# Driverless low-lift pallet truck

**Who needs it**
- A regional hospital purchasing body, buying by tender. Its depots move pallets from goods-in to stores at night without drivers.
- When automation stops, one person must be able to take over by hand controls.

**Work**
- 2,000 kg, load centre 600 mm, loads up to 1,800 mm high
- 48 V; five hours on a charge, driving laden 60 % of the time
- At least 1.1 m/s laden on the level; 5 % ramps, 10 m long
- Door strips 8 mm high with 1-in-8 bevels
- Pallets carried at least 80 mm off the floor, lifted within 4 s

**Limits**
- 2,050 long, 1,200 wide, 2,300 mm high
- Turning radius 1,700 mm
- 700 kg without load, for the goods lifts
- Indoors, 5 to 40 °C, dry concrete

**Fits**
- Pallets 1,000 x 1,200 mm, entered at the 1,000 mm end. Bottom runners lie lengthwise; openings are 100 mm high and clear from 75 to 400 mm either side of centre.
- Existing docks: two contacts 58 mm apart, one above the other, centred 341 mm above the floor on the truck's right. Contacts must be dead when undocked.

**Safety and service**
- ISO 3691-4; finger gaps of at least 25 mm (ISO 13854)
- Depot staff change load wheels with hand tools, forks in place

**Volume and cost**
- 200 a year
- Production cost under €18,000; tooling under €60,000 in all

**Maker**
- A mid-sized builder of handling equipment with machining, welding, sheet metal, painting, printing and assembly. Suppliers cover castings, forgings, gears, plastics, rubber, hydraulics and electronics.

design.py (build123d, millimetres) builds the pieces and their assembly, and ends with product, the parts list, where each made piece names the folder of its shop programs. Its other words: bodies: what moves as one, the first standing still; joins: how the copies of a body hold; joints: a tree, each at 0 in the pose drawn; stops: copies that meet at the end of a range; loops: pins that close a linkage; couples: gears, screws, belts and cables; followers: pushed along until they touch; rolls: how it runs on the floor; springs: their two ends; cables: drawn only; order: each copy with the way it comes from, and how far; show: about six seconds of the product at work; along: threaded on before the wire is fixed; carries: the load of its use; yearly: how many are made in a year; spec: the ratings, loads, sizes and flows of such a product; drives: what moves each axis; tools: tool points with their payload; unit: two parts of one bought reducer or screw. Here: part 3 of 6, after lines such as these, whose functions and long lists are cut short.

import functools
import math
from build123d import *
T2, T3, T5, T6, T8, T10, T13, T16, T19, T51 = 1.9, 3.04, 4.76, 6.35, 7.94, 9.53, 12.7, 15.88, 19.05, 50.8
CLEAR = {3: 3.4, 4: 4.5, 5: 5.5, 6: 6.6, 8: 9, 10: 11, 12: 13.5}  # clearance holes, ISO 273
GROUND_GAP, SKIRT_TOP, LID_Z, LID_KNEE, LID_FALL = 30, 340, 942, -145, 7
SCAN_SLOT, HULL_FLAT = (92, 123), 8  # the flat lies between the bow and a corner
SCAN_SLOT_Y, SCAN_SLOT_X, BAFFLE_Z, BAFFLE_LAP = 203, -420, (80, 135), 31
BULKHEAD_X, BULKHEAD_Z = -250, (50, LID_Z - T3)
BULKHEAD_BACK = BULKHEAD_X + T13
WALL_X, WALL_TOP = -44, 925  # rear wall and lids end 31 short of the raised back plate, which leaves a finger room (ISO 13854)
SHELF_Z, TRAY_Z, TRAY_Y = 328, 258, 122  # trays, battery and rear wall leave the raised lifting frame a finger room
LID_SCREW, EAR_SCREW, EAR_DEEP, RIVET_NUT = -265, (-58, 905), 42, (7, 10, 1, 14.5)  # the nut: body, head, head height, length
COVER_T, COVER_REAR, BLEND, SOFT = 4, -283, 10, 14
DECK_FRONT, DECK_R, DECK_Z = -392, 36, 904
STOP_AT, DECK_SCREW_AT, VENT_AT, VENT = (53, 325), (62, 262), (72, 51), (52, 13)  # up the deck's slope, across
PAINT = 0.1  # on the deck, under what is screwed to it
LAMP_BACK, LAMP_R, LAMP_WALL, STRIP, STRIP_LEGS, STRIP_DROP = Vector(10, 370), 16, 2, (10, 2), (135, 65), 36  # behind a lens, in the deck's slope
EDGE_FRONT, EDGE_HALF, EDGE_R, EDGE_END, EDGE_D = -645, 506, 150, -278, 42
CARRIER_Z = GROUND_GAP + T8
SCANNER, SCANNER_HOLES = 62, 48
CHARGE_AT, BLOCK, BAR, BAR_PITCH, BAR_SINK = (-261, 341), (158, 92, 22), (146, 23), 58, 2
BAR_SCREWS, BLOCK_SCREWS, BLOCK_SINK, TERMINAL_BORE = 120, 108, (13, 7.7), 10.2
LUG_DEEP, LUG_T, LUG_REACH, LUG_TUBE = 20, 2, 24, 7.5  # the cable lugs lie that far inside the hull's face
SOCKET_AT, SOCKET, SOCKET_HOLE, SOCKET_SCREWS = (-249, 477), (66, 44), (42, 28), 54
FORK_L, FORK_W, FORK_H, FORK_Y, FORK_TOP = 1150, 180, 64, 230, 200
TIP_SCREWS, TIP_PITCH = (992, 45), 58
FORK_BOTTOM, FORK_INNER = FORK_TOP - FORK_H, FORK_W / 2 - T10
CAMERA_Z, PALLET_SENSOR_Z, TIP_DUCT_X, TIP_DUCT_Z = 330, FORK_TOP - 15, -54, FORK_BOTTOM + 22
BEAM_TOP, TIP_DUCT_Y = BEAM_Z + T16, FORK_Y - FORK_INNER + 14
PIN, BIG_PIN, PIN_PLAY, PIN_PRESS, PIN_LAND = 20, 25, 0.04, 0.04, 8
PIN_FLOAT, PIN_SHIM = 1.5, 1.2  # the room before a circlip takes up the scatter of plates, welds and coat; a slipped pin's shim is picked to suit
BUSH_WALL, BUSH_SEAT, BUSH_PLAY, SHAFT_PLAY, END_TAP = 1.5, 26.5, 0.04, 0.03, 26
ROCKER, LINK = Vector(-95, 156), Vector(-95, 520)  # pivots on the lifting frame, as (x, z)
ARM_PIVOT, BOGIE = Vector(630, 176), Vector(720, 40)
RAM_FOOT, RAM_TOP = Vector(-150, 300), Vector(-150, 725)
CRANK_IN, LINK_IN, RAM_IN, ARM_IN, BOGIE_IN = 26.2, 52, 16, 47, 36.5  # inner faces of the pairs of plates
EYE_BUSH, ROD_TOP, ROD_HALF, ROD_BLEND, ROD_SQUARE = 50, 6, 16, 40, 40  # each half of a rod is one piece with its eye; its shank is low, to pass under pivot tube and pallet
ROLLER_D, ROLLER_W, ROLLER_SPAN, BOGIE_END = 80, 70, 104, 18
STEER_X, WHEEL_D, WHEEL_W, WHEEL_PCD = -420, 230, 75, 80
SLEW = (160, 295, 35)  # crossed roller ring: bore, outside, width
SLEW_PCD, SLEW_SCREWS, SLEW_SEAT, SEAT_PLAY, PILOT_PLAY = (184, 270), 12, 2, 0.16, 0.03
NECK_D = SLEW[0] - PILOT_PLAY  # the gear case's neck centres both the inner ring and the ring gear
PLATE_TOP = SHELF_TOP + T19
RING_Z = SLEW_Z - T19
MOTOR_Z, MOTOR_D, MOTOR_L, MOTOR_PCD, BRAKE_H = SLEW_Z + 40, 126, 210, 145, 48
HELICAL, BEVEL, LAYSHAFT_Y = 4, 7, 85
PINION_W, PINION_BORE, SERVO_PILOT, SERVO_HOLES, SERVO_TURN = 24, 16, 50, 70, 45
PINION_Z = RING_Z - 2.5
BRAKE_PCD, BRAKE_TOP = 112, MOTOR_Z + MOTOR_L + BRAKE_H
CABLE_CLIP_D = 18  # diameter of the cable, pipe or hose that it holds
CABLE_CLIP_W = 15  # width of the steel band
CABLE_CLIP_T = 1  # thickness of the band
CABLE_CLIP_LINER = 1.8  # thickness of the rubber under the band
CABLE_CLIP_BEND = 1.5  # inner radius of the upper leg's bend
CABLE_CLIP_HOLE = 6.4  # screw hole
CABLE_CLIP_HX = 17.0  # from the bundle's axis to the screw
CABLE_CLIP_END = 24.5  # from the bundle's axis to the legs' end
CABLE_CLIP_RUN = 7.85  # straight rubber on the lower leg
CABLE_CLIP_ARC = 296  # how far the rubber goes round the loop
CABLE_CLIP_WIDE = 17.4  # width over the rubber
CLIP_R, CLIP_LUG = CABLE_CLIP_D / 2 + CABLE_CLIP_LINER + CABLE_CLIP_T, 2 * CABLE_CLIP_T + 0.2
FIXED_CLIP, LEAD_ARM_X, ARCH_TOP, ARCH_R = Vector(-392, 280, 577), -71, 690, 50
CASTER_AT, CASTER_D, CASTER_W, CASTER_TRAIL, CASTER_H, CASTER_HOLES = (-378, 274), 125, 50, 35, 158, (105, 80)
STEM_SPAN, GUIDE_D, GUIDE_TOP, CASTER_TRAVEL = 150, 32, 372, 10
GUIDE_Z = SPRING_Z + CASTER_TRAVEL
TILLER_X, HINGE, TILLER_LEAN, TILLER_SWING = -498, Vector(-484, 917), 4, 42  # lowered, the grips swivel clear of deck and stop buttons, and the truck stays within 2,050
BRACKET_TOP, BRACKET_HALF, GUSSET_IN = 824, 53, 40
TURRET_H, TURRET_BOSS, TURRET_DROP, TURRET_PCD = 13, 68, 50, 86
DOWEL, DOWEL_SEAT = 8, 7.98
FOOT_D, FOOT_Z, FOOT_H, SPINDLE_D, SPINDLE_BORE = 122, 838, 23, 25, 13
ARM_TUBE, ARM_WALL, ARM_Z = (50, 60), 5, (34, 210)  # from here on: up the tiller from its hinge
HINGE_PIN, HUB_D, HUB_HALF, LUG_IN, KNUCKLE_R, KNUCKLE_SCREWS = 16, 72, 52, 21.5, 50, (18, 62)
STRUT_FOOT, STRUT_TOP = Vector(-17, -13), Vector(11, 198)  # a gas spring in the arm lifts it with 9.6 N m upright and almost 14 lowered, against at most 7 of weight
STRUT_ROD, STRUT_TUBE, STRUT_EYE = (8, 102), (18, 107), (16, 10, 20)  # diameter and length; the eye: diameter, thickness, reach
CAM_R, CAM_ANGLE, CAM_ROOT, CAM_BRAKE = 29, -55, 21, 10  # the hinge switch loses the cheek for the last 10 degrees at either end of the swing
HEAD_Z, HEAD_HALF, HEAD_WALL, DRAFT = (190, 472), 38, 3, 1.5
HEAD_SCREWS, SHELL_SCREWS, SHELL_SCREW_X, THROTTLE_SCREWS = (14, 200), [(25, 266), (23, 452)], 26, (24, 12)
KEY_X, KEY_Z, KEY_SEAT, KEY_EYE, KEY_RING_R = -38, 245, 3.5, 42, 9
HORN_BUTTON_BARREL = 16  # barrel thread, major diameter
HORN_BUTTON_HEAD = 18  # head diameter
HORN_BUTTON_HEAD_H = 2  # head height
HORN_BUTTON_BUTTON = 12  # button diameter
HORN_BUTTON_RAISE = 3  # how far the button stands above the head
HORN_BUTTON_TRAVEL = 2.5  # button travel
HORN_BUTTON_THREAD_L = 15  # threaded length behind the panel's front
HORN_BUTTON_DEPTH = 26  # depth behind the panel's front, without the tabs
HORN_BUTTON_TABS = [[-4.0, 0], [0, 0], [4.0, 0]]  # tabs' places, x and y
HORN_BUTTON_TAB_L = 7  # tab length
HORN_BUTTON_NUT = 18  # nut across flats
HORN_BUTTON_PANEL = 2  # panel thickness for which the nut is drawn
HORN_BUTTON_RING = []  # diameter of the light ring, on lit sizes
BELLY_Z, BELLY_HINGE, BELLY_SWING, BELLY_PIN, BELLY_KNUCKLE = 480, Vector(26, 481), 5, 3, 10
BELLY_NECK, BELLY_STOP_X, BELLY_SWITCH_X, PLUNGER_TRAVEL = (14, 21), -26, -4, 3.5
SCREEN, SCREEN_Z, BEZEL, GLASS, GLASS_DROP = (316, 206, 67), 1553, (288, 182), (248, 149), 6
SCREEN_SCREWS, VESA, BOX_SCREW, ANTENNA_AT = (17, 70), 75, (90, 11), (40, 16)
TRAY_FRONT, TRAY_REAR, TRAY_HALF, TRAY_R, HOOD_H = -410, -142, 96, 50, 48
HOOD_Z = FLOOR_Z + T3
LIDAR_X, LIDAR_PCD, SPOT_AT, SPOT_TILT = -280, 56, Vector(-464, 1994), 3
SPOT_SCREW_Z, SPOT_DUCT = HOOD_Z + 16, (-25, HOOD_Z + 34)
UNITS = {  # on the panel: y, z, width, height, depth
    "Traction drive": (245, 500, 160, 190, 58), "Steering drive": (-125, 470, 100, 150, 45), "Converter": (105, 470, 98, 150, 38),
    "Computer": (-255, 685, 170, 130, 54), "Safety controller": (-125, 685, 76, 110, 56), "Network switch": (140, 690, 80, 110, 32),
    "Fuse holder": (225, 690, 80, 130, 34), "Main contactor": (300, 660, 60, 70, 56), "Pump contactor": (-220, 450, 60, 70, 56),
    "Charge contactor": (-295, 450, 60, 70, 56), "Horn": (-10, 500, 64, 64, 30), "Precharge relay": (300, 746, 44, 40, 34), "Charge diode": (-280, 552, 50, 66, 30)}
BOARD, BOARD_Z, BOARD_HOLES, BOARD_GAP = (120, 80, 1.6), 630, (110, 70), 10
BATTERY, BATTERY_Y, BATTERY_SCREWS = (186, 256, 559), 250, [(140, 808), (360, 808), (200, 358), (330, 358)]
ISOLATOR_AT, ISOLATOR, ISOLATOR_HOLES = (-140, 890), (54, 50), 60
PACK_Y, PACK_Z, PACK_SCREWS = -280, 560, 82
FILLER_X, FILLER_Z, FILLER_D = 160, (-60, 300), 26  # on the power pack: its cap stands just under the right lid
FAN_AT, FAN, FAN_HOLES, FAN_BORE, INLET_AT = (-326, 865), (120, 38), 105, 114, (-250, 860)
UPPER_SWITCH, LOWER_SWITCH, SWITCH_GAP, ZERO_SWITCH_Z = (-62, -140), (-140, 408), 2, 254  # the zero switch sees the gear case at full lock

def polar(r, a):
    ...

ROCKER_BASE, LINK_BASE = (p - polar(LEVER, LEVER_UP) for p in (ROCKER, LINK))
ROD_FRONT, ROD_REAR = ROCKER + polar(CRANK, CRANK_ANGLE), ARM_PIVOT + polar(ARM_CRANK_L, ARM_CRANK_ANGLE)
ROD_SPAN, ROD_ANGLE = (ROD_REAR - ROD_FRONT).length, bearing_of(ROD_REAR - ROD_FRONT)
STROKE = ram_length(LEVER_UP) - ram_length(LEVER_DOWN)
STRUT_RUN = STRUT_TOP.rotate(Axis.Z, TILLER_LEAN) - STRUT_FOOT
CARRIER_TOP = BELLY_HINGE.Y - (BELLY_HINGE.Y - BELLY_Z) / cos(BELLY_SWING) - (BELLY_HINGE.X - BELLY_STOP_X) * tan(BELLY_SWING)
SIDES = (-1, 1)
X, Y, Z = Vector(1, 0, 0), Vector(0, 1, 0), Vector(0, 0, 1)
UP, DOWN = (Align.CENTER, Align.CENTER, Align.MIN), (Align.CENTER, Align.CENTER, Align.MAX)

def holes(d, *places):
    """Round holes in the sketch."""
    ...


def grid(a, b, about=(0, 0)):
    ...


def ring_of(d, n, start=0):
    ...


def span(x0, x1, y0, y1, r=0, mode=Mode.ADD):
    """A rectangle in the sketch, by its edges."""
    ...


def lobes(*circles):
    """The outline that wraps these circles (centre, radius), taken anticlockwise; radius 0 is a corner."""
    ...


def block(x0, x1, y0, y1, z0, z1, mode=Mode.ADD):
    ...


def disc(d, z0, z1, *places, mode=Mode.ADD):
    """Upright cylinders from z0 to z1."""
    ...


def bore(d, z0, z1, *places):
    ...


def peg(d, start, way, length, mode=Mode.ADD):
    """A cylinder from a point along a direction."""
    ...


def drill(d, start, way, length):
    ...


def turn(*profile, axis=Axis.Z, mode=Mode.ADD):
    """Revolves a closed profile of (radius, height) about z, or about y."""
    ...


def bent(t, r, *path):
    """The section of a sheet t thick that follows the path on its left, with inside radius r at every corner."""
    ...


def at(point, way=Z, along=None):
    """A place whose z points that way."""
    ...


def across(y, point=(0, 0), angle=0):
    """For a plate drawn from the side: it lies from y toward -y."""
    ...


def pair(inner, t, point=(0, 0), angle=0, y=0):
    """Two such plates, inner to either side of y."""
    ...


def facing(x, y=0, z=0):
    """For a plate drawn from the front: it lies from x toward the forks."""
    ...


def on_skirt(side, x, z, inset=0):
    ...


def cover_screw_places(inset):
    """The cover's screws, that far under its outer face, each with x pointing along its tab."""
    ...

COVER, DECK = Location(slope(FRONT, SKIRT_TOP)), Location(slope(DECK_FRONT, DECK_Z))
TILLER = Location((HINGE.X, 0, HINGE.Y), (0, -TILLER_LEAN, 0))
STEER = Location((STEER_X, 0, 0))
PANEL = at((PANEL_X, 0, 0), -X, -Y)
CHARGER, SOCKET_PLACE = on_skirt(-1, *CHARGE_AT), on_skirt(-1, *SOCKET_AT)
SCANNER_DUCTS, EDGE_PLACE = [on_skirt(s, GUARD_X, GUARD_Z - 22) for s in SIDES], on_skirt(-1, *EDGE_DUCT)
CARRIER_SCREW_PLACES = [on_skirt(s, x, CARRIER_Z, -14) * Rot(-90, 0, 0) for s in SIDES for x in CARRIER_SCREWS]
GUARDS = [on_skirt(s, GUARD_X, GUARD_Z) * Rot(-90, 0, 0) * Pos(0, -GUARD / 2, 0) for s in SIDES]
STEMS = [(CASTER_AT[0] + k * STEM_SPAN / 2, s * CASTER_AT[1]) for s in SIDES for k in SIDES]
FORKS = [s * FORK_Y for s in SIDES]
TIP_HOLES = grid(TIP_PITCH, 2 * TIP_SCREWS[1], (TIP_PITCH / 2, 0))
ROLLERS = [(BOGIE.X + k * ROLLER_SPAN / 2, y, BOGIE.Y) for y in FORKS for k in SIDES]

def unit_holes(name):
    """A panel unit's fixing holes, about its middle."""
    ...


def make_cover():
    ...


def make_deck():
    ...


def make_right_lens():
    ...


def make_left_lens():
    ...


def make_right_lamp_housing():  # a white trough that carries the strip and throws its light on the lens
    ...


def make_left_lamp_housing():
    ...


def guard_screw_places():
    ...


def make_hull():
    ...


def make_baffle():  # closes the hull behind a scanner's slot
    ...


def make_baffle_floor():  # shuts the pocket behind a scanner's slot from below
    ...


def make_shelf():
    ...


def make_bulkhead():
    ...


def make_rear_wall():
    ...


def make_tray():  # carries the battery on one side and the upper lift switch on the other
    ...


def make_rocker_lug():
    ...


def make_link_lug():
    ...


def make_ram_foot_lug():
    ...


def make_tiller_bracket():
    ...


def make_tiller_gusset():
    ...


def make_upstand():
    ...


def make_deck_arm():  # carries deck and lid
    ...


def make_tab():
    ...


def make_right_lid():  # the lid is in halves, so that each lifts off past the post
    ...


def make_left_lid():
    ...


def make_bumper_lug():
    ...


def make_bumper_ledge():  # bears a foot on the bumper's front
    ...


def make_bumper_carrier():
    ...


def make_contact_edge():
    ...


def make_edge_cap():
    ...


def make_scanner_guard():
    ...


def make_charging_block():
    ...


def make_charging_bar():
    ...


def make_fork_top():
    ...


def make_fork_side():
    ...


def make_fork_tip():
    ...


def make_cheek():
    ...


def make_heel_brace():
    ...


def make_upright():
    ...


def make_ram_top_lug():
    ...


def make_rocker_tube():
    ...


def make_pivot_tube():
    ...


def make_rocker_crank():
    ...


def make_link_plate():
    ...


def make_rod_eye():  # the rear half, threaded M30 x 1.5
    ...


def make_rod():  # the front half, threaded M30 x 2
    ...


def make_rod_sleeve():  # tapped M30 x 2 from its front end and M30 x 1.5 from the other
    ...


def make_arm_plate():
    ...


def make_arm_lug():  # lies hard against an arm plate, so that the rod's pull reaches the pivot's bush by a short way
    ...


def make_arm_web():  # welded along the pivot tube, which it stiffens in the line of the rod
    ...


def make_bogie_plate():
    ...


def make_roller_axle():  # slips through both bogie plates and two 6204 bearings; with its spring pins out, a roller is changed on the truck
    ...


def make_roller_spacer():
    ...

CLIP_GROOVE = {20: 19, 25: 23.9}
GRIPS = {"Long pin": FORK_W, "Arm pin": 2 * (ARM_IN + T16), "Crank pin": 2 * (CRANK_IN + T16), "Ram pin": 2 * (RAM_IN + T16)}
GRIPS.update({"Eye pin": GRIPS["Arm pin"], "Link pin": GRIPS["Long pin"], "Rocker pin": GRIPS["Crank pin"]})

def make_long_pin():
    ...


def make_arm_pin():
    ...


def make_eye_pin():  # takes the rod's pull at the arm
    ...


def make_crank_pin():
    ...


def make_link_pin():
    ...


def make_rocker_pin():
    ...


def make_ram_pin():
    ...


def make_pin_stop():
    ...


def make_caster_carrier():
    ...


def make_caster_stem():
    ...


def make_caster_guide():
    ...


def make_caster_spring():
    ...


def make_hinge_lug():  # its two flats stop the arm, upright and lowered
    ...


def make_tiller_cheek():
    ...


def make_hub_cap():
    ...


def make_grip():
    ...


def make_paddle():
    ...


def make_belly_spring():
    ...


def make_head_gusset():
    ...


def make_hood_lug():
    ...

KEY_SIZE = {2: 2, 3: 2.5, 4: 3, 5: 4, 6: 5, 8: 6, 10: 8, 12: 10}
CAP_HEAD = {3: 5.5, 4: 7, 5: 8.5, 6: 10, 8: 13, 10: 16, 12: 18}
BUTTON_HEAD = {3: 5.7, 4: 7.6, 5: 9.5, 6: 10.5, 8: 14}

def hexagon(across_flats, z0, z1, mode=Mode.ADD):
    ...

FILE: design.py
@functools.cache
def screw(standard, d, length):
    """ISO 4762 cap, ISO 7380 button, ISO 10642 countersunk and pan-head tapping screws."""
    r, tip = d / 2, [(0, -length), (0.4 * d, -length), (d / 2, 0.1 * d - length)]
    with BuildPart() as part:
        if standard == "ISO4762":
            turn(*tip, (r, 0), (CAP_HEAD[d] / 2, 0), (CAP_HEAD[d] / 2, 0.9 * d), (CAP_HEAD[d] / 2 - 0.1 * d, d), (0, d))
            hexagon(KEY_SIZE[d], 0.45 * d, d, Mode.SUBTRACT)
        elif standard == "ISO10642":
            turn(*tip, (r, -0.62 * d), (1.12 * d, 0), (0, 0))
            hexagon(KEY_SIZE[d - 1 - (d > 6)], -0.38 * d, 0, Mode.SUBTRACT)
        elif standard == "ISO7380":
            head = BUTTON_HEAD[d] / 2
            turn(*tip, (r, 0), (head, 0), (head, 0.08 * d), (0.85 * head, 0.3 * d), (0.42 * head, 0.55 * d), (0, 0.55 * d))
            hexagon(KEY_SIZE[d - 1 - (d > 6)], 0.2 * d, d, Mode.SUBTRACT)
        else:
            turn(*tip, (r, 0), (0.95 * d, 0), (0.95 * d, 0.4 * d), (0.6 * d, 0.7 * d), (0, 0.7 * d))
            block(-0.5 * d, 0.5 * d, -0.4, 0.4, 0.3 * d, d, Mode.SUBTRACT)
            block(-0.4, 0.4, -0.5 * d, 0.5 * d, 0.3 * d, d, Mode.SUBTRACT)
    return part.part


def nut(d, across_flats, h):
    with BuildPart() as part:
        hexagon(across_flats, 0, h)
        bore(d, 0, h)
    return part.part


def make_lock_nut():  # ISO 7040
    with BuildPart() as part:
        hexagon(10, 0, 5.2)
        disc(9.4, 5.2, 7)
        bore(6, 0, 7)
    return part.part


def make_rivet_nut():  # drawn without the collar that setting folds behind the sheet
    body, head, high, length = RIVET_NUT
    with BuildPart() as part:
        turn((2.8, high), (head / 2, high), (head / 2, 0), (body / 2, 0), (body / 2, -length), (2.5, -length), (2.5, -9), (2.8, -9))
    return part.part


def ring(inner, outer, h):
    """Washers, spacers, bushes and bearing rings."""
    with BuildPart() as part:
        disc(outer, 0, h)
        bore(inner, 0, h)
    return part.part


def circlip(d):  # DIN 471
    root = CLIP_GROOVE[d] / 2
    with BuildPart() as clip:
        with BuildSketch():
            Circle(root + 2.8)
            span(-5.8, 5.8, -root - 4, -root + 1, 1.5)
            holes(2 * root, (0, 0))
            holes(2, (-3.8, -root - 1.6), (3.8, -root - 1.6))
            span(-1.8, 1.8, -root - 6, 0, mode=Mode.SUBTRACT)
        extrude(amount=1.2)
    return clip.part


def dowel(length):  # ISO 8734
    with BuildPart() as pin:
        disc(DOWEL, 0, length)
        chamfer(pin.edges().filter_by(GeomType.CIRCLE), 0.5)
    return pin.part


def make_cable_clip_band():
    r, b = CABLE_CLIP_D / 2 + CABLE_CLIP_LINER + CABLE_CLIP_T / 2, CABLE_CLIP_BEND + CABLE_CLIP_T / 2  # to the middle of the band: the loop, the upper leg's bend
    zl, zu = r + CABLE_CLIP_T / 2, 1.5 * CABLE_CLIP_T + 0.2
    fall = math.asin((zl - zu - b) / (r + b))
    xb = (r + b) * math.cos(fall)
    deg = math.degrees(fall)
    with BuildPart() as band:
        with BuildLine(Plane.XZ) as path:
            Line((CABLE_CLIP_END, CABLE_CLIP_T / 2), (0, CABLE_CLIP_T / 2))
            CenterArc((0, zl), r, -90, -270 - deg)
            CenterArc((xb, zu + b), b, 180 - deg, 90 + deg)
            Line((xb, zu), (CABLE_CLIP_END, zu))
        with BuildSketch(Plane(origin=(CABLE_CLIP_END, 0, CABLE_CLIP_T / 2), x_dir=(0, 1, 0), z_dir=(-1, 0, 0))):
            Rectangle(CABLE_CLIP_W, CABLE_CLIP_T)
        sweep(path=path.line)
        with Locations((CABLE_CLIP_HX, 0)):
            Cylinder(CABLE_CLIP_HOLE / 2, 10, mode=Mode.SUBTRACT)
        fillet(band.edges().filter_by(Axis.Z).group_by(Axis.X)[-1], 0.4 * CABLE_CLIP_W)  # the legs' rounded ends
    return band.part


def make_cable_clip_liner():
    r = CABLE_CLIP_D / 2 + CABLE_CLIP_LINER  # the band's inside
    zl = r + CABLE_CLIP_T
    with BuildPart() as liner:
        with BuildSketch(Plane.YZ) as channel:  # a channel that grips the band's edges
            with Locations((0, (CABLE_CLIP_T + CABLE_CLIP_LINER - 0.8) / 2)):
                Rectangle(CABLE_CLIP_WIDE, CABLE_CLIP_T + CABLE_CLIP_LINER + 0.8)
            with Locations((0, CABLE_CLIP_T / 2)):
                Rectangle(CABLE_CLIP_W + 0.1, CABLE_CLIP_T + 0.1, mode=Mode.SUBTRACT)
            with Locations((0, -0.5)):
                Rectangle(CABLE_CLIP_W - 4, 1.2, mode=Mode.SUBTRACT)
        extrude(amount=CABLE_CLIP_RUN)
        revolve(channel.sketch, axis=Axis((0, 0, zl), (0, 1, 0)), revolution_arc=CABLE_CLIP_ARC)
        split(bisect_by=Plane.XY)  # the screw presses the lips flat on the face below
    return liner.part


def make_standoff():
    with BuildPart() as post:
        hexagon(5.5, 0, BOARD_GAP)
        disc(3, -6, 0)
        bore(3, 3, BOARD_GAP)
    return post.part


# ---------------------------------------------------------------- bought units of the drive

AXLE_Z = WHEEL_D / 2
GEAR_Z = (WHEEL_D + 10, WHEEL_D + 24)  # the helical stage
CROWN_Y, CROWN_R = 100, 80


def rotor_key(z0, z1, mode=Mode.ADD):  # 6 x 6 on the 20 mm shaft, DIN 6885
    block(0, 12.5 if mode == Mode.ADD else 12.8, -3, 3, z0, z1, mode)


def make_slew_outer():
    with BuildPart() as outer:
        turn((114, 1), (SLEW[1] / 2, 1), (SLEW[1] / 2, SLEW[2] + 1), (114, SLEW[2] + 1), (114, 28), (124, 18), (114, 8))
        bore(10, 12, SLEW[2] + 1, *ring_of(SLEW_PCD[1], SLEW_SCREWS, 15))
    return outer.part


def make_slew_inner():  # its row of crossed rollers is drawn as one ridge
    with BuildPart() as inner:
        turn((SLEW[0] / 2, 0), (113.5, 0), (113.5, 7.55), (123.95, 18), (113.5, 28.45), (113.5, SLEW[2]), (SLEW[0] / 2, SLEW[2]))
        with Locations(*[(x, y, SLEW[2]) for x, y in ring_of(SLEW_PCD[0], SLEW_SCREWS, 15)]):
            CounterBoreHole(CLEAR[10] / 2, 8.75, 11)
    return inner.part

def make_gear_case():
    low = WHEEL_D + 5
    with BuildPart() as case:
        with BuildSketch(Plane.XY.offset(low)):
            lobes(((0, 0), 106), ((0, LAYSHAFT_Y), 76))
        extrude(amount=RING_Z - low)
        disc(NECK_D, RING_Z, MOTOR_Z)
        with BuildSketch(Plane.XZ.offset(-WHEEL_W / 2 - 8)):
            lobes(((0, AXLE_Z), CROWN_R + 12), ((62, low), 0), ((-62, low), 0))
        extrude(amount=-78)
        peg(80, (0, 120, AXLE_Z), Y, 14)
        # the oil room
        with BuildSketch(Plane.XY.offset(GEAR_Z[0] - 2)):
            lobes(((0, 0), 24), ((0, LAYSHAFT_Y), 70))
        extrude(amount=GEAR_Z[1] - GEAR_Z[0] + 4, mode=Mode.SUBTRACT)
        bore(110, RING_Z + 6, MOTOR_Z)
        bore(30.1, GEAR_Z[1], RING_Z + 6)
        bore(26.1, AXLE_Z + CROWN_R - 20, GEAR_Z[0], (0, LAYSHAFT_Y))
        drill(2 * CROWN_R + 8, (0, 66, AXLE_Z), Y, 50)
        drill(45.1, (0, 40, AXLE_Z), Y, 88)
        bore(10, RING_Z - 15, RING_Z, *ring_of(SLEW_PCD[0], SLEW_SCREWS, 15))
        bore(8, MOTOR_Z - 18, MOTOR_Z, *ring_of(MOTOR_PCD, 4, 45))
    return case.part


def make_input_pinion():
    with BuildPart() as pinion:
        disc(2 * LAYSHAFT_Y / (HELICAL + 1) - 0.5, *GEAR_Z)
        disc(30, GEAR_Z[1], MOTOR_Z - 12)
        bore(20, MOTOR_Z - 44, MOTOR_Z)
        rotor_key(MOTOR_Z - 44, MOTOR_Z, Mode.SUBTRACT)
    return pinion.part


def make_layshaft():
    with BuildPart() as shaft:
        disc(2 * LAYSHAFT_Y * HELICAL / (HELICAL + 1) - 0.5, *GEAR_Z)
        disc(26, AXLE_Z + CROWN_R - 18, GEAR_Z[0])
    return shaft.part


def make_output_shaft():
    with BuildPart() as shaft:
        turn((0, 8), (20, 8), (20, 20), (54, 20), (54, 38), (22.5, 38), (22.5, CROWN_Y - 1.5), (CROWN_R, CROWN_Y - 1.5), (CROWN_R, 114), (22.5, 114), (22.5, 127), (0, 127), axis=Axis.Y)
        for x, z in ring_of(WHEEL_PCD, 5):
            drill(12, (x, 20, z), Y, 18)
    return shaft.part


def make_wheel_hub():
    half = WHEEL_W / 2
    with BuildPart() as hub:
        turn((20.05, 8), (62, 8), (78, -half), (90, -half), (90, half), (78, half), (66, 20), (20.05, 20), axis=Axis.Y)
        for x, z in ring_of(WHEEL_PCD, 5):
            drill(CLEAR[12], (x, 0, z), Y, 30)
    return hub.part


def make_wheel_tyre():
    half, r = WHEEL_W / 2, WHEEL_D / 2
    with BuildPart() as tyre:
        turn((90, -half), (r - 5, -half), (r, 5 - half), (r, half - 5), (r - 5, half), (90, half), axis=Axis.Y)
    return tyre.part


def make_traction_stator():
    with BuildPart() as motor:
        disc(170, 0, 10)
        disc(109.9, -4, 0)
        with BuildSketch(Plane.XY.offset(10)):
            Circle(MOTOR_D / 2)
            with PolarLocations(MOTOR_D / 2, 24):
                Rectangle(12, 7, mode=Mode.SUBTRACT)  # between the cooling ribs
        extrude(amount=MOTOR_L - 25)
        disc(MOTOR_D + 2, MOTOR_L - 15, MOTOR_L)
        block(-MOTOR_D / 2 - 32, -50, -32, 32, MOTOR_L - 85, MOTOR_L - 20)  # terminal box
        bore(70, 22, MOTOR_L - 22)
        bore(20.1, -4, MOTOR_L)
        bore(CLEAR[8], 0, 10, *ring_of(MOTOR_PCD, 4, 45))
        bore(6, MOTOR_L - 14, MOTOR_L, *ring_of(BRAKE_PCD, 3))
    return motor.part


def make_traction_rotor():
    with BuildPart() as rotor:
        disc(20, -42, MOTOR_L + BRAKE_H + 20)
        disc(68, 22.1, MOTOR_L - 22.1)
        rotor_key(-39, -14)
        rotor_key(MOTOR_L + 2, MOTOR_L + 20)
    return rotor.part


def make_brake_body():
    with BuildPart() as brake:
        disc(128, 0, BRAKE_H)
        bore(92, 0, 12.2)
        bore(34, 0, BRAKE_H)
        bore(CLEAR[6], 0, BRAKE_H, *ring_of(BRAKE_PCD, 3))
        bore(4, BRAKE_H - 10, BRAKE_H, *ring_of(64, 2, 90))
    return brake.part


def make_brake_disc():
    with BuildPart() as plate:
        disc(90, 0.1, 12.1)
        disc(32, 0.1, 22)
        bore(20, 0, 22)
        rotor_key(0, 22, Mode.SUBTRACT)
    return plate.part


def encoder_case(shaft, pcd):
    """A hollow-shaft encoder with two fixing ears."""
    with BuildPart() as case:
        disc(shaft + 24, 0, 24)
        with BuildSketch():
            SlotOverall(pcd + 12, 14)
        extrude(amount=3)
        bore(shaft + 10.2, 0, 20)
        bore(shaft + 1, 0, 24)
        bore(CLEAR[4], 0, 3, *ring_of(pcd, 2))
    return case.part


SERVO_DROP = PLATE_TOP - PINION_Z


def make_steering_motor():
    with BuildPart() as motor:
        with BuildSketch():
            RectangleRounded(86, 86, 8)
            holes(CLEAR[6], *grid(SERVO_HOLES, SERVO_HOLES))
        extrude(amount=10)
        disc(SERVO_PILOT, PINION_W + 4 - SERVO_DROP, 0)
        disc(80, 10, 95)
        with BuildSketch(Plane.XY.offset(95)):
            RectangleRounded(60, 60, 8)
        extrude(amount=112)
        disc(54, 207, 232)  # absolute encoder
        block(28, 42, -12, 12, 178, 202)
        bore(20.1, -SERVO_DROP, 40)
        bore(62, 14, 40)
    return motor.part


def make_steering_output():
    with BuildPart() as shaft:
        disc(PINION_BORE - 0.02, 0.5 - SERVO_DROP, PINION_W - SERVO_DROP)
        block(0, PINION_BORE / 2 + 2, -2.48, 2.48, 2 - SERVO_DROP, PINION_W - 2 - SERVO_DROP)  # key
        disc(20, PINION_W - SERVO_DROP, 14.1)
        disc(60, 14.1, 39.9)
        bore(5, -SERVO_DROP, 16 - SERVO_DROP)
    return shaft.part


def make_caster_plate():
    with BuildPart() as plate:
        with BuildSketch(Plane.XY.offset(CASTER_H - 5)):
            RectangleRounded(135, 108, 8)
            holes(CLEAR[8], *grid(*CASTER_HOLES))
        extrude(amount=5)
        disc(70, CASTER_H - 13, CASTER_H - 5)
        disc(16, CASTER_H - 25, CASTER_H - 13)
        disc(30, CASTER_H - 28, CASTER_H - 25)
    return plate.part


def make_caster_fork():
    axle, top = (CASTER_TRAIL, CASTER_D / 2), CASTER_H - 13.05
    with BuildPart() as fork:
        with BuildSketch(Plane.XZ):
            lobes((axle, 16), ((34, top), 0), ((-34, top), 0), ((-34, top - 12), 0))
        extrude(amount=CASTER_W / 2 + 7, both=True)
        block(-60, 80, -CASTER_W / 2 - 2.05, CASTER_W / 2 + 2.05, 0, top - 11.9, Mode.SUBTRACT)
        peg(15, (axle[0], -CASTER_W / 2 - 10, axle[1]), Y, CASTER_W + 20)
        bore(16.1, top - 13, top)
    return fork.part


def make_caster_wheel():
    half, r = CASTER_W / 2, CASTER_D / 2
    side = [(7.55, half + 2), (16, half + 2), (16, 10), (44, 10), (48, half), (r - 4, half), (r, half - 4)]
    with BuildPart() as wheel:
        turn(*side, *[(x, -y) for x, y in side[::-1]], axis=Axis.Y)
    return wheel.part


def make_roller():  # a steel core with seats for two 6204 bearings, in a polyurethane tread
    half, r, seat = ROLLER_W / 2, ROLLER_D / 2, 46.98 / 2
    side = [(20, half - 14), (seat, half - 14), (seat, half), (r - 3, half), (r, half - 3)]
    with BuildPart() as roller:
        turn(*side, *[(x, -z) for x, z in side[::-1]])
    return roller.part


RAM_OPEN = (RAM_TOP - RAM_FOOT).length
RAM_BARREL = (36, RAM_OPEN - STROKE - 36)  # closed, the rod's eye stands on the gland


def ram_eye(z, way):
    peg(48, (0, 0.5 - RAM_IN, z), Y, 2 * RAM_IN - 1)
    block(-18, 18, 0.5 - RAM_IN, RAM_IN - 0.5, z, z + way * RAM_BARREL[0])
    drill(BIG_PIN + 0.04, (0, -RAM_IN, z), Y, 2 * RAM_IN)


def make_ram_barrel():
    low, high = RAM_BARREL
    with BuildPart() as barrel:
        disc(60, low, high)
        ram_eye(0, 1)
        peg(22, (0, -40, low + 26), Y, 14)  # G1/4 port
        bore(50, low + 18, high - 40)
        bore(30.05, low + 18, high)
        drill(8, (0, -40, low + 26), Y, 16)
    return barrel.part


def make_ram_rod():  # as drawn, its piston meets the gland
    top = RAM_BARREL[1] - 40
    with BuildPart() as rod:
        disc(30, top, RAM_OPEN - RAM_BARREL[0])
        disc(49.95, top - 36, top)
        ram_eye(RAM_OPEN, -1)
    return rod.part


PUMP_PORT_X, G_QUARTER, ELBOW = 40, (13.16, 1.337), (20, 28)


def make_power_pack():
    with BuildPart() as pack:
        disc(124, -215, -28, (72, 0))  # tank
        fillet(pack.edges().sort_by(Axis.Z)[0], 20)
        block(0, 135, -62, 62, -28, 28)  # pump and valves
        disc(114, 28, 205, (72, 0))  # motor
        fillet(pack.edges().sort_by(Axis.Z)[-1], 10)
        peg(FILLER_D - 2, (127, 0, FILLER_Z[0]), X, FILLER_X - 127)  # the filler pipe
        disc(FILLER_D, FILLER_Z[0] - 14, FILLER_Z[1], (FILLER_X, 0))
        block(125, FILLER_X, -8, 8, 180, 184)  # its stay
        bore(118, -195, -31, (72, 0))
        drill(FILLER_D - 6, (125, 0, FILLER_Z[0]), X, FILLER_X - 125)
        bore(FILLER_D - 4, FILLER_Z[0] - 12, FILLER_Z[1], (FILLER_X, 0))
        disc(10, 205, 218, (52, 0), (92, 0))
        peg(36, (95, 62, 0), Y, 55)  # the lowering valve's coil
        peg(22, (PUMP_PORT_X, 62, 0), Y, 14)
        drill(G_QUARTER[0], (PUMP_PORT_X, 76, 0), -Y, 14)  # G1/4 port
        for side in SIDES:
            drill(10, (0, side * PACK_SCREWS / 2, 0), X, 20)
    return pack.part


def make_filler_cap():  # M22 x 1.5, with breather and dipstick
    with BuildPart() as cap:
        disc(FILLER_D + 12, 0, 18)
        fillet(cap.edges().sort_by(Axis.Z)[-1], 4)
        disc(FILLER_D - 4, -12, 0)
        disc(4, FILLER_Z[0] - FILLER_Z[1] - 8, -12)
    return cap.part


def make_hose_elbow():  # G1/4, ISO 228; it swivels about its stud
    with BuildPart() as elbow:
        disc(G_QUARTER[0], -11, 0)
        hexagon(19, 0, 8)
        disc(16, 8, ELBOW[0] + 9)
        peg(14, (0, 0, ELBOW[0]), X, ELBOW[1])
    return elbow.part


# ---------------------------------------------------------------- bought electrics and sensors

def make_battery():
    deep, wide, high = BATTERY
    with BuildPart() as battery:
        with BuildSketch():
            span(0, deep, -wide / 2, wide / 2, 5)
        extrude(amount=high)
        disc(18, high, high + 14, (100, -90), (100, -30))  # touch-proof plugs
        disc(16, high, high + 14, (50, -37))  # charging plug, with a fuse of its own
        disc(16, high, high + 10, (100, -60))  # CAN socket
        for y, z in BATTERY_SCREWS:
            drill(8, (0, y - BATTERY_Y, z - TRAY_Z - T8), X, 16)
        block(30, deep - 30, 60, 75, high, high + 26)  # handle
        block(42, deep - 42, 60, 75, high, high + 18, Mode.SUBTRACT)
    return battery.part


def make_isolator_body():
    with BuildPart() as body:
        with BuildSketch():
            RectangleRounded(ISOLATOR_HOLES + 16, ISOLATOR_HOLES + 16, 8)
            holes(CLEAR[5], *grid(ISOLATOR_HOLES, ISOLATOR_HOLES))
        extrude(amount=5)
        disc(ISOLATOR[0], -ISOLATOR[1], 0)
        disc(14, -ISOLATOR[1] - 12, -ISOLATOR[1], (-15, 0), (15, 0))
        bore(16.2, -10, 5)
        bore(22.2, -14.2, -10)
    return body.part


def make_isolator_knob():
    with BuildPart() as knob:
        turn((0, -14), (11, -14), (11, -10), (8, -10), (8, 18), (22, 20), (22, 28), (16, 33), (0, 34))
    return knob.part


def make_cable_lug():
    with BuildPart() as lug:
        disc(12, 0, LUG_T)
        block(0, LUG_REACH - 11, -3.5, 3.5, 0, LUG_T)
        peg(LUG_TUBE, (LUG_REACH - 12, 0, LUG_TUBE / 2), X, 12)
        bore(6.4, 0, LUG_T)
    return lug.part


def panel_unit(name, ribs=0):
    """A boxed unit on a flange, with a row of sockets along its upper edge."""
    _, _, w, h, deep = UNITS[name]
    with BuildPart() as unit:
        with BuildSketch():
            RectangleRounded(w, h + 22, 4)
            holes(CLEAR[5], *unit_holes(name))
        extrude(amount=3)
        if name == "Horn":
            disc(w - 2, 3, deep)
        elif "contactor" in name:
            block(-w / 2, w / 2, 0, h / 2, 3, deep - 8)
            disc(w - 14, 3, deep, (0, 23 - h / 2))
            disc(10, deep - 8, deep, (-16, 24), (16, 24))
        else:
            block(-w / 2, w / 2, -h / 2, h / 2, 3, deep - 6)
            block(6 - w / 2, w / 2 - 6, h / 2 - 26, h / 2 - 4, deep - 6, deep)
            if name == "Safety controller":
                block(6 - w / 2, w / 2 - 6, 4 - h / 2, 26 - h / 2, deep - 6, deep)
            for k in range(ribs):
                x = (k - (ribs - 1) / 2) * (w - 8) / (ribs - 1)
                block(x - 1.5, x + 1.5, 4 - h / 2, h / 2 - 34, deep - 6, deep)
    return unit.part


def make_fan():
    with BuildPart() as fan:
        with BuildSketch():
            RectangleRounded(FAN[0], FAN[0], 4)
            holes(FAN_BORE, (0, 0))
            holes(CLEAR[4], *grid(FAN_HOLES, FAN_HOLES))
        extrude(amount=FAN[1])
        disc(48, 0, FAN[1])
        Box(FAN_BORE + 2, 5, 4, align=UP)
        Box(5, FAN_BORE + 2, 4, align=UP)
        with Locations((0, 0, 21)):
            with PolarLocations(37, 7):
                Box(32, 30, 2, rotation=(40, 0, 0))
    return fan.part


def make_proximity_switch():  # M12 x 1, its face at z = 0
    with BuildPart() as switch:
        disc(12, 0, 40)
        disc(10, 40, 46)
    return switch.part


def make_scanner():
    with BuildPart() as scanner:
        with BuildSketch():
            RectangleRounded(SCANNER, SCANNER, 6)
        extrude(amount=-46)
        turn((0, -46), (0, -76), (22, -76), (27, -46))
        bore(3, -8, 0, *grid(SCANNER_HOLES, SCANNER_HOLES))
    return scanner.part


def make_lidar():
    with BuildPart() as lidar:
        turn((0, 0), (38, 0), (38, 14), (34, 16), (31, 36), (27, 40), (0, 40))
        bore(4, 0, 9, *ring_of(LIDAR_PCD, 4, 45))
    return lidar.part


def make_camera():
    with BuildPart() as camera:
        with BuildSketch():
            RectangleRounded(128, 34, 10)
            holes(4, (-56, 0), (56, 0))
        extrude(amount=-28)
        disc(14, 0, 2, (-28, 0), (0, 0), (28, 0))
    return camera.part


def make_tip_sensor():
    with BuildPart() as sensor:
        block(-12, TIP_PITCH + 9, -TIP_SCREWS[1] - 9, TIP_SCREWS[1] + 9, -12, 0)
        block(22, TIP_PITCH + 9, 9 - TIP_SCREWS[1], TIP_SCREWS[1] - 9, -12, 0, Mode.SUBTRACT)
        block(-12, 22, -16, 16, -48, 0)
        peg(12, (22, 0, -38), X, 2)
        bore(4, -10, 0, *TIP_HOLES)
    return sensor.part


def make_touch_panel():
    with BuildPart() as panel:
        with BuildSketch(Plane.XY.offset(SCREEN[2] - T2 - 0.2)):
            RectangleRounded(BEZEL[0] + 4, BEZEL[1] + 4, 4)
        extrude(amount=-30)
        block(-55, 55, -30, 55, T3, 40)
        block(-55, -25, -55, 0, T3, 40)
        block(25, 55, -55, 0, T3, 40)
        bore(4, T3, T3 + 10, *grid(VESA, VESA))
    return panel.part


def make_touch_glass():
    with BuildPart() as glass:
        with BuildSketch(Plane.XY.offset(SCREEN[2] - T2 - 0.2)):
            with Locations((0, -GLASS_DROP)):
                RectangleRounded(*GLASS, 2)
        extrude(amount=1.5)
    return glass.part


def make_antenna():
    with BuildPart() as antenna:
        turn((0, -9), (3, -9), (3, 0), (5, 0), (5, 14), (3.2, 20), (2.8, 62), (0, 63))
    return antenna.part


def make_spot_body():
    with BuildPart() as body:
        with BuildSketch(Plane.XY.offset(-22)):
            RectangleRounded(56, 56, 6)
        extrude(amount=44)
        fillet(body.edges().group_by(Axis.Z)[-1], 3)
        turn((0, -22), (27.5, -22), (26, -30), (0, -30))  # bezel
        with Locations((0, 0, 20)):
            with GridLocations(9, 46, 4, 2):
                Box(3, 14, 36, mode=Mode.SUBTRACT)  # between the cooling ribs
        disc(4.5, -24.5, -22, *grid(46, 46))  # the bezel's screws
    return body.part


def make_spot_lens():
    with BuildPart() as lens:
        turn((0, -30), (0, -40), (10, -39), (18, -37), (23, -34), (24, -30))
    return lens.part


def grommet(hole, wall, bore):
    """A push-in grommet: a flange outside, and a barb with a lead-in behind the wall."""
    r, flange, barb = hole / 2, hole / 2 + 2, hole / 2 + 0.5
    with BuildPart() as rubber:
        turn((bore / 2, -1.5), (flange, -1.5), (flange, 0), (r, 0), (r, wall), (barb, wall), (r - 0.5, wall + 3), (bore / 2, wall + 3))
    return rubber.part


def make_spot_stirrup():
    back, z = TRAY_FRONT - SPOT_AT.X, SPOT_SCREW_Z - SPOT_AT.Y
    with BuildPart() as stirrup:
        with BuildSketch(Plane.XZ):
            lobes(((18, -10), 8), ((back, z - 9), 0), ((back, z + 9), 0))
        extrude(amount=31, both=True)
        block(-10, back - 8, -28, 28, -40, 10, Mode.SUBTRACT)
        drill(6, (back, 0, z), -X, 8)
        for side in SIDES:  # the screws on which the spot tilts
            peg(10, (18, side * 31, -10), Y * side, 5)
            drill(5, (18, side * 33, -10), Y * side, 3)
    return stirrup.part


def make_stop_body():
    with BuildPart() as body:
        disc(30, 0, 7)
        disc(22, -44, 0)
        block(-7.5, 7.5, -7.5, 7.5, -52, -44)
    return body.part


def make_stop_head():
    with BuildPart() as head:
        turn((0, 7), (9, 7), (9, 12), (19, 12), (20, 14), (20, 19), (16, 24), (8, 26), (0, 26))
    return head.part


def make_led_strip():  # stuck round the corner of its housing, with its LEDs outward
    with BuildPart() as strip:
        extrude(bent(STRIP[1], LAMP_R, LAMP_BACK - Vector(0, STRIP_LEGS[0]), LAMP_BACK, LAMP_BACK + Vector(STRIP_LEGS[1], 0)), STRIP[0] / 2, both=True)
    return strip.part


def make_socket():
    with BuildPart() as socket:
        with BuildSketch():
            RectangleRounded(*SOCKET, 4)
        extrude(amount=8)
        fillet(socket.edges().group_by(Axis.Z)[-1], 1.5)
        block(-22, -8, -SOCKET[1] / 2 - 3, -SOCKET[1] / 2 + 2, 4, 7)  # the cap's finger tab
        with BuildSketch():
            RectangleRounded(SOCKET_HOLE[0] - 1, SOCKET_HOLE[1] - 1, 3)
        extrude(amount=-24)
        bore(3, 0, 6, *[(s * SOCKET_SCREWS / 2, 0) for s in SIDES])
    return socket.part


def make_throttle_case():
    with BuildPart() as case:
        block(-2, 14, -30, 30, -18, 18)
        peg(26, (0, -16, 0), Y, 32)
        peg(12, (0, -HEAD_HALF, 0), Y, 2 * HEAD_HALF)
        drill(8.1, (0, -50, 0), Y, 100)
        drill(14.2, (0, -5.05, 0), Y, 10.1)
        for side in SIDES:
            drill(4.5, (-2, side * THROTTLE_SCREWS[0], side * THROTTLE_SCREWS[1]), X, 16)
    return case.part


def make_throttle_shaft():
    end = HEAD_HALF + 9.5
    with BuildPart() as shaft:
        peg(8, (0, -end, 0), Y, 2 * end)
        peg(14, (0, -5, 0), Y, 10)
        for side in SIDES:
            block(-5, 5, side * (HEAD_HALF + 0.5), side * end, 3, 5, Mode.SUBTRACT)
    return shaft.part


def make_belly_switch():  # M12 x 1
    with BuildPart() as switch:
        disc(16, -2, 0)
        disc(12, -28, -2)
        bore(6.1, -2, 0)
        bore(8.1, -4 - PLUNGER_TRAVEL, -2)
    return switch.part


def make_belly_plunger():
    with BuildPart() as plunger:
        disc(6, -2, BELLY_Z - CARRIER_TOP)
        fillet(plunger.edges().sort_by(Axis.Z)[-1], 2)
        disc(8, -4, -2)
    return plunger.part


def make_hinge_switch():  # M8 x 1, its face at z = 0
    with BuildPart() as switch:
        disc(8, 0, 26)
    return switch.part


def strut_eye(z, way):
    d, t, reach = STRUT_EYE
    peg(d, (0, -t / 2, z), Y, t)
    block(-0.4 * d, 0.4 * d, -t / 2, t / 2, z, z + way * (reach - 3))
    disc(0.9 * d, z + way * (reach - 3), z + way * reach)
    drill(DOWEL + 0.1, (0, -t / 2, z), Y, t)


def make_gas_spring_rod():  # it points down, so that the oil brakes the end of the rise
    with BuildPart() as rod:
        disc(STRUT_ROD[0], STRUT_EYE[2], STRUT_EYE[2] + STRUT_ROD[1])
        strut_eye(0, 1)
    return rod.part


def make_gas_spring_tube():  # as drawn, it is 3 short of its full length
    top = STRUT_RUN.length - STRUT_EYE[2]
    with BuildPart() as tube:
        disc(STRUT_TUBE[0], top - STRUT_TUBE[1], top)
        fillet(tube.edges().filter_by(GeomType.CIRCLE), 1.5)
        bore(STRUT_ROD[0] + 0.1, top - STRUT_TUBE[1], top - 6)
        strut_eye(STRUT_RUN.length, -1)
    return tube.part


def make_horn_button_body():
    with BuildPart() as body:
        with Locations((0, 0, HORN_BUTTON_HEAD_H / 2)):
            Cylinder(HORN_BUTTON_HEAD / 2, HORN_BUTTON_HEAD_H)
        chamfer(body.edges().sort_by(Axis.Z)[-1], 0.8)
        with Locations((0, 0, -HORN_BUTTON_THREAD_L / 2)):
            Cylinder(HORN_BUTTON_BARREL / 2, HORN_BUTTON_THREAD_L)
        with Locations((0, 0, -HORN_BUTTON_DEPTH / 2)):
            Cylinder(HORN_BUTTON_BARREL / 2 - 1, HORN_BUTTON_DEPTH)  # plastic switch block
        with Locations(*[(x, y, -HORN_BUTTON_DEPTH - HORN_BUTTON_TAB_L / 2) for x, y in HORN_BUTTON_TABS]):
            Box(0.5, 2.2 if HORN_BUTTON_BARREL < 14 else 2.8, HORN_BUTTON_TAB_L)
        with Locations(*[Location((x, y, -HORN_BUTTON_DEPTH - HORN_BUTTON_TAB_L + 2), (0, 90, 0)) for x, y in HORN_BUTTON_TABS]):
            Cylinder(0.6, 1, mode=Mode.SUBTRACT)
        for ring in HORN_BUTTON_RING:  # light ring round the button
            with Locations((0, 0, HORN_BUTTON_HEAD_H)):
                Cylinder(ring / 2, 0.5, mode=Mode.SUBTRACT)
        with Locations((0, 0, HORN_BUTTON_HEAD_H - 2.6 - HORN_BUTTON_TRAVEL)):
            Cylinder(HORN_BUTTON_BUTTON / 2 + 0.1, 9, align=(Align.CENTER, Align.CENTER, Align.MIN), mode=Mode.SUBTRACT)
    return body.part


def make_horn_button_button():
    with BuildPart() as button:
        with Locations((0, 0, HORN_BUTTON_HEAD_H - 2.5)):
            Cylinder(HORN_BUTTON_BUTTON / 2, 2.5 + HORN_BUTTON_RAISE, align=(Align.CENTER, Align.CENTER, Align.MIN))
        fillet(button.edges().sort_by(Axis.Z)[-1], 0.25)
    return button.part


def make_horn_button_nut():
    with BuildPart() as nut:
        with BuildSketch(Plane.XY.offset(-HORN_BUTTON_PANEL)):
            RegularPolygon(HORN_BUTTON_NUT / 2, 6, major_radius=False)
            Circle(HORN_BUTTON_BARREL / 2 + 0.04, mode=Mode.SUBTRACT)
        extrude(amount=-3)
    return nut.part


def make_key_switch():
    with BuildPart() as switch:
        turn((0, -26), (9.5, -26), (9.5, 0), (14, 0), (13, 6), (7, 9), (0, 9))
        block(-0.9, 0.9, -5, 5, 9, KEY_EYE - 16)
        peg(24, (-2.5, 0, KEY_EYE - 6), X, 5)  # the key's bow
        drill(5, (-3, 0, KEY_EYE), X, 6)
    return switch.part


def make_key_ring():
    with BuildPart() as key_ring:
        Torus(KEY_RING_R, 0.7)
    return key_ring.part


def make_spare_key():
    with BuildPart() as key:
        with BuildSketch():
            with Locations((0, -6)):
                Circle(11)
            span(-4, 4, -42, -12, 2)
            holes(5, (0, 0))
        extrude(amount=1, both=True)
    return key.part


def make_lift_rocker():
    with BuildPart() as switch:
        block(-29, 29, -18, 18, 0, 16)
        fillet(switch.edges().filter_by(Axis.Z), 6)
        block(-26.8, 26.8, -15.8, 15.8, -16, 0)
        extrude(Plane.XZ * Face(Wire.make_polygon([(-27.5, -HEAD_WALL - 0.1), (-26.8, -8), (26.8, -8), (27.5, -HEAD_WALL - 0.1)])), 5, both=True)  # barbs
    return switch.part


# ---------------------------------------------------------------- assembly

def side_point(p, y=0):
    return Vector(p.X, y, p.Y)


def head_way(y):
    """The pins' heads face outward."""
    return Y if y > 0 else -Y


def pin_place(p, name, y=0):
    return at(side_point(p, y) + head_way(y) * (GRIPS[name] / 2), head_way(y), X)


def clip_place(p, name, y=0):
    return pin_place(p, name, y) * Pos(0, 0, -GRIPS[name] - PIN_FLOAT - 1.25)


def shim_place(p, name, y=0):
    return pin_place(p, name, y) * Pos(0, 0, -GRIPS[name] - (PIN_FLOAT + PIN_SHIM) / 2)


def end_bushes(p, half, length, y=0):
    return [across(y - half + length, p), across(y + half, p)]


def spots(points, z):
    return [Pos(x, y, z) for x, y in points]


PIVOTS = [(ARM_PIVOT, y) for y in FORKS] + [(LINK_BASE, 0), (LINK, 0)]
PINS = {"Long pin": [(p, y) for p in (ARM_PIVOT, ROCKER) for y in FORKS],
        "Arm pin": [(BOGIE, y) for y in FORKS],
        "Eye pin": [(ROD_REAR, y) for y in FORKS],
        "Crank pin": [(ROD_FRONT, y) for y in FORKS],
        "Link pin": [(LINK_BASE, 0), (LINK, 0)],
        "Rocker pin": [(ROCKER_BASE, y) for y in FORKS],
        "Ram pin": [(RAM_FOOT, 0), (RAM_TOP, 0)]}
ROD_WAY = side_point(polar(1, ROD_ANGLE))
RODS = [at(side_point(ROD_FRONT, y), ROD_WAY, Y.cross(ROD_WAY)) for y in FORKS]
MOTOR = STEER * Pos(0, 0, MOTOR_Z)
HEAD_CLIP = Vector(STEER_X + LEAD_ARM_X - CLIP_R, 0, FIXED_CLIP.Z)
CLIPS = [at(HEAD_CLIP + X * CLIP_R, -X, Y), at(FIXED_CLIP - Y * CLIP_R, Y, -Z)]

TURRET = Location((TILLER_X, 0, BRACKET_TOP))
FOOT = Location((TILLER_X, 0, FOOT_Z))
SENSOR = TURRET * Pos(0, 0, -TURRET_DROP) * Rot(180, 0, 0)
FLIP = Rot(180, 0, 0)
PACK = Location((BULKHEAD_BACK, PACK_Y, PACK_Z))
ELBOW_AT, RAM_PORT = (PACK * Pos(PUMP_PORT_X, 76 + ELBOW[0])).position, side_point(RAM_FOOT, -40) + Z * (RAM_BARREL[0] + 26)
HOSE_KNEE = Vector(RAM_PORT.X, ELBOW_AT.Y, RAM_PORT.Z)
HOSE_WAY = (HOSE_KNEE - ELBOW_AT).normalized()
FAN_PLACE = facing(BULKHEAD_BACK, *FAN_AT)
TERMINALS = [CHARGER * Pos(0, s * BAR_PITCH / 2, -LUG_DEEP) * Rot(0, 0, 90 * s) * FLIP for s in SIDES]  # z inward, x along the lug
HINGE_SWITCH = at(side_point(HINGE + polar(CAM_R, CAM_ANGLE), 1 - ARM_TUBE[1] / 2), Y, X)
STRUT_WAY = side_point(STRUT_RUN.normalized())
STRUT = at(side_point(HINGE + STRUT_FOOT), STRUT_WAY, Y.cross(STRUT_WAY))
BELLY_SWITCH = TILLER * Pos(BELLY_SWITCH_X, 0, CARRIER_TOP)
LED_STRIPS = [DECK * Pos(0, 0, -STRIP_DROP) * Rot(90 - 90 * s, 0, 0) for s in SIDES]
BOARD_PLACE = PANEL * Pos(0, BOARD_Z, BOARD_GAP)
HOOD_TOP = HOOD_Z + HOOD_H + T3
STOPS = [DECK * Pos(STOP_AT[0], s * STOP_AT[1], PAINT) for s in SIDES]
ROLLER_BEARINGS = [across(y + k, (x, z)) for x, y, z in ROLLERS for k in (14 - ROLLER_W / 2, ROLLER_W / 2)]
BAFFLES = [Pos(0, 0, sum(BAFFLE_Z) / 2) * Rot(90 - 90 * s, 0, 0) for s in SIDES]
SWITCHES = {  # each switch's face, and how far behind it the lock nut lies
    "upper": (Pos(*UPPER_SWITCH, BEAM_TOP + SWITCH_GAP), TRAY_Z + T8 - BEAM_TOP - SWITCH_GAP),
    "lower": (at((LOWER_SWITCH[0], -LINK_IN - T13 - SWITCH_GAP, LOWER_SWITCH[1]), -Y), FORK_W / 2 - LINK_IN - T13 - SWITCH_GAP),
    "zero": (facing(BULKHEAD_X - 8, 0, ZERO_SWITCH_Z), T13 + 8)}
PALLET_SENSOR = at((-1, 0, PALLET_SENSOR_Z), -X)  # looks at the pallet's middle block
KEY_RING = (KEY_X - KEY_EYE, 0, KEY_Z - KEY_RING_R - 1.4)
TURRET_BEARINGS = [TURRET * Pos(0, 0, z) for z in (TURRET_H - 13, -TURRET_DROP)]

if __name__ == "__main__":
    cap, button, flat = (functools.partial(screw, s) for s in ("ISO4762", "ISO7380", "ISO10642"))
    (baffle, baffle_floor, tray, rocker_lug, link_lug, ram_foot_lug, tiller_gusset, deck_arm, tab, bumper_lug, guide, fork_top, fork_side, fork_tip, cheek, upright, heel_brace, ram_top_lug) = (
        make_baffle(), make_baffle_floor(), make_tray(), make_rocker_lug(), make_link_lug(), make_ram_foot_lug(), make_tiller_gusset(), make_deck_arm(), make_tab(), make_bumper_lug(), make_caster_guide(),
        make_fork_top(), make_fork_side(), make_fork_tip(), make_cheek(), make_upright(), make_heel_brace(), make_ram_top_lug())

    (rocker_tube, crank, pivot_tube, link_plate, eye, rod, sleeve, arm_plate, arm_lug, arm_web, bogie_plate, axle, roller, long_pin, arm_pin, crank_pin, ram_pin) = (
        make_rocker_tube(), make_rocker_crank(), make_pivot_tube(), make_link_plate(), make_rod_eye(), make_rod(), make_rod_sleeve(), make_arm_plate(), make_arm_lug(), make_arm_web(),
        make_bogie_plate(), make_roller_axle(), make_roller(), make_long_pin(), make_arm_pin(), make_crank_pin(), make_ram_pin())
    (carrier, stem, caster_spring, caster_plate, caster_fork, caster_wheel, hinge_lug, tiller_cheek, hub_cap, paddle, head_gusset, guard, scanner, bar, grip) = (
        make_caster_carrier(), make_caster_stem(), make_caster_spring(), make_caster_plate(), make_caster_fork(), make_caster_wheel(), make_hinge_lug(), make_tiller_cheek(),
        make_hub_cap(), make_paddle(), make_head_gusset(), make_scanner_guard(), make_scanner(), make_charging_bar(), make_grip())
    (edge_cap, stop_body, stop_head, led_strip, tip_sensor, proximity, standoff, rivet_nut, lock_nut, small_clip, big_clip) = (
        make_edge_cap(), make_stop_body(), make_stop_head(), make_led_strip(), make_tip_sensor(), make_proximity_switch(), make_standoff(), make_rivet_nut(), make_lock_nut(), circlip(20), circlip(25))
    long_bush, short_bush, hinge_bush, washer = ring(PIN + BUSH_PLAY, 23, 25), ring(PIN + BUSH_PLAY, 23, 10), ring(HINGE_PIN + BUSH_PLAY, 18, 8), ring(8.4, 30, 2.5)
    eye_bush, hood_lug, cable_lug, belly_spring = ring(PIN + BUSH_PLAY, 23, EYE_BUSH), make_hood_lug(), make_cable_lug(), make_belly_spring()
    eye_pin, link_pin, rocker_pin, pin_stop, roller_spacer = make_eye_pin(), make_link_pin(), make_rocker_pin(), make_pin_stop(), make_roller_spacer()
    clip_band, clip_liner = make_cable_clip_band(), make_cable_clip_liner()
    home = Location()
    assembly = Compound(children=[
        home * make_hull(),  # Hull-1
        *[p * baffle for p in BAFFLES],  # Baffle
        *[Pos(0, 0, SCAN_SLOT[0] - T3 / 2) * Rot(90 - 90 * s, 0, 0) * baffle_floor for s in SIDES],  # Baffle floor
        Pos(0, 0, SHELF_Z) * make_shelf(),  # Shelf-1
        facing(BULKHEAD_X) * make_bulkhead(),  # Bulkhead-1
        facing(WALL_X - T5) * make_rear_wall(),  # Rear wall-1
        Pos(0, 0, TRAY_Z) * tray,  # Tray-1
        Pos(0, 0, TRAY_Z + T8) * FLIP * tray,  # Tray-2
        *[across(y + T51 / 2, ROCKER_BASE) * rocker_lug for y in FORKS],  # Rocker lug
        *[p * link_lug for p in pair(FORK_INNER, T10, LINK_BASE)],  # Link lug
        *[p * ram_foot_lug for p in pair(RAM_IN, T16, RAM_FOOT)],  # Ram foot lug
        TURRET * Pos(0, 0, -T13) * make_tiller_bracket(),  # Tiller bracket-1
        *[p * tiller_gusset for p in pair(GUSSET_IN, T10)],  # Tiller gusset
        facing(DECK_FRONT + 14, 0, BRACKET_TOP) * make_upstand(),  # Upstand-1
        *[p * deck_arm for p in pair(DECK_SCREW_AT[1] - T13 / 2, T13)],  # Deck arm
        *[p * tab for p in cover_screw_places(COVER_T + T5)],  # Tab
        *[p * Pos(0, 0, -T8) * bumper_lug for p in CARRIER_SCREW_PLACES],  # Bumper lug
        *[p * guide for p in spots(STEMS, (GUIDE_Z + GUIDE_TOP) / 2)],  # Caster guide
        Pos(0, 0, GROUND_GAP) * make_bumper_ledge(),  # Bumper ledge-1
        home * make_right_lid(),  # Right lid-1
        home * make_left_lid(),  # Left lid-1
        *[on_skirt(s, *EAR_SCREW, T5 + RIVET_NUT[2]) * rivet_nut for s in SIDES],  # Rivet nut
        *[Pos(LID_SCREW, s * DECK_SCREW_AT[1], LID_Z) * button(5, 12) for s in SIDES],  # Lid screw
        *[on_skirt(s, *EAR_SCREW) * button(5, 20) for s in SIDES],  # Ear screw

        COVER * make_cover(),  # Cover-1
        *[p * button(5, 10) for p in cover_screw_places(0)],  # Cover screw
        home * make_deck(),  # Deck-1
        *[DECK * Pos(DECK_SCREW_AT[0], s * DECK_SCREW_AT[1], PAINT) * button(5, 12) for s in SIDES],  # Deck screw
        home * make_right_lens(),  # Right lens-1
        home * make_left_lens(),  # Left lens-1
        home * make_right_lamp_housing(),  # Right lamp housing-1
        home * make_left_lamp_housing(),  # Left lamp housing-1
        *[p * led_strip for p in LED_STRIPS],  # LED strip
        *[p * stop_body for p in STOPS],  # Stop button body
        *[p * stop_head for p in STOPS],  # Stop button head
        *[p * Pos(0, 0, -PAINT - COVER_T - 6) * ring(22, 29, 6) for p in STOPS],  # Stop button nut

        Pos(0, 0, CARRIER_Z) * make_bumper_carrier(),  # Bumper carrier-1
        *[p * Pos(0, 0, T6) * button(8, 16) for p in CARRIER_SCREW_PLACES],  # Bumper screw
        Pos(0, 0, CARRIER_Z + T6 / 2) * make_contact_edge(),  # Contact edge-1
        *[facing(EDGE_END, s * EDGE_HALF, CARRIER_Z + T6 / 2) * edge_cap for s in SIDES],  # Edge cap
        EDGE_PLACE * FLIP * grommet(10, T5, 6),  # Edge grommet-1
        *[p * FLIP * grommet(14, T5, 8) for p in SCANNER_DUCTS],  # Scanner grommet
        *[p * guard for p in GUARDS],  # Scanner guard
        *[p * button(5, 8) for p in guard_screw_places()],  # Guard screw
        *[p * Pos(0, -6, -T2) * scanner for p in GUARDS],  # Safety scanner
        *[g * p * cap(3, 8) for g in GUARDS for p in spots(grid(SCANNER_HOLES, SCANNER_HOLES, (0, -6)), 0)],  # Scanner screw
        CHARGER * make_charging_block(),  # Charging block-1
        *[CHARGER * Pos(s * BLOCK_SCREWS / 2, 0, BLOCK[2] - BLOCK_SINK[1]) * ring(5.3, 10, 1) for s in SIDES],  # Block washer
        *[CHARGER * Pos(s * BLOCK_SCREWS / 2, 0, BLOCK[2] - BLOCK_SINK[1] + 1) * cap(5, 20) for s in SIDES],  # Block screw
        *[CHARGER * Pos(0, s * BAR_PITCH / 2, BLOCK[2] - BAR_SINK) * bar for s in SIDES],  # Charging bar
        *[CHARGER * p * flat(5, 20) for p in spots(grid(BAR_SCREWS, BAR_PITCH), BLOCK[2] - BAR_SINK + T6)],  # Bar screw
        *[CHARGER * Pos(0, s * BAR_PITCH / 2, BLOCK[2] - BAR_SINK + T6) * flat(6, 60) for s in SIDES],  # Bar terminal
        *[p * FLIP * ring(6.4, 10, LUG_DEEP + BLOCK[2] - BAR_SINK) for p in TERMINALS],  # Terminal sleeve
        *[p * FLIP * Pos(0, 0, 0.25) * ring(10.3, 16, LUG_DEEP - 0.5) for p in TERMINALS],  # Terminal bush
        *[p * cable_lug for p in TERMINALS],  # Cable lug
        *[p * Pos(0, 0, LUG_T) * ring(6.4, 12, 1.6) for p in TERMINALS],  # Terminal washer
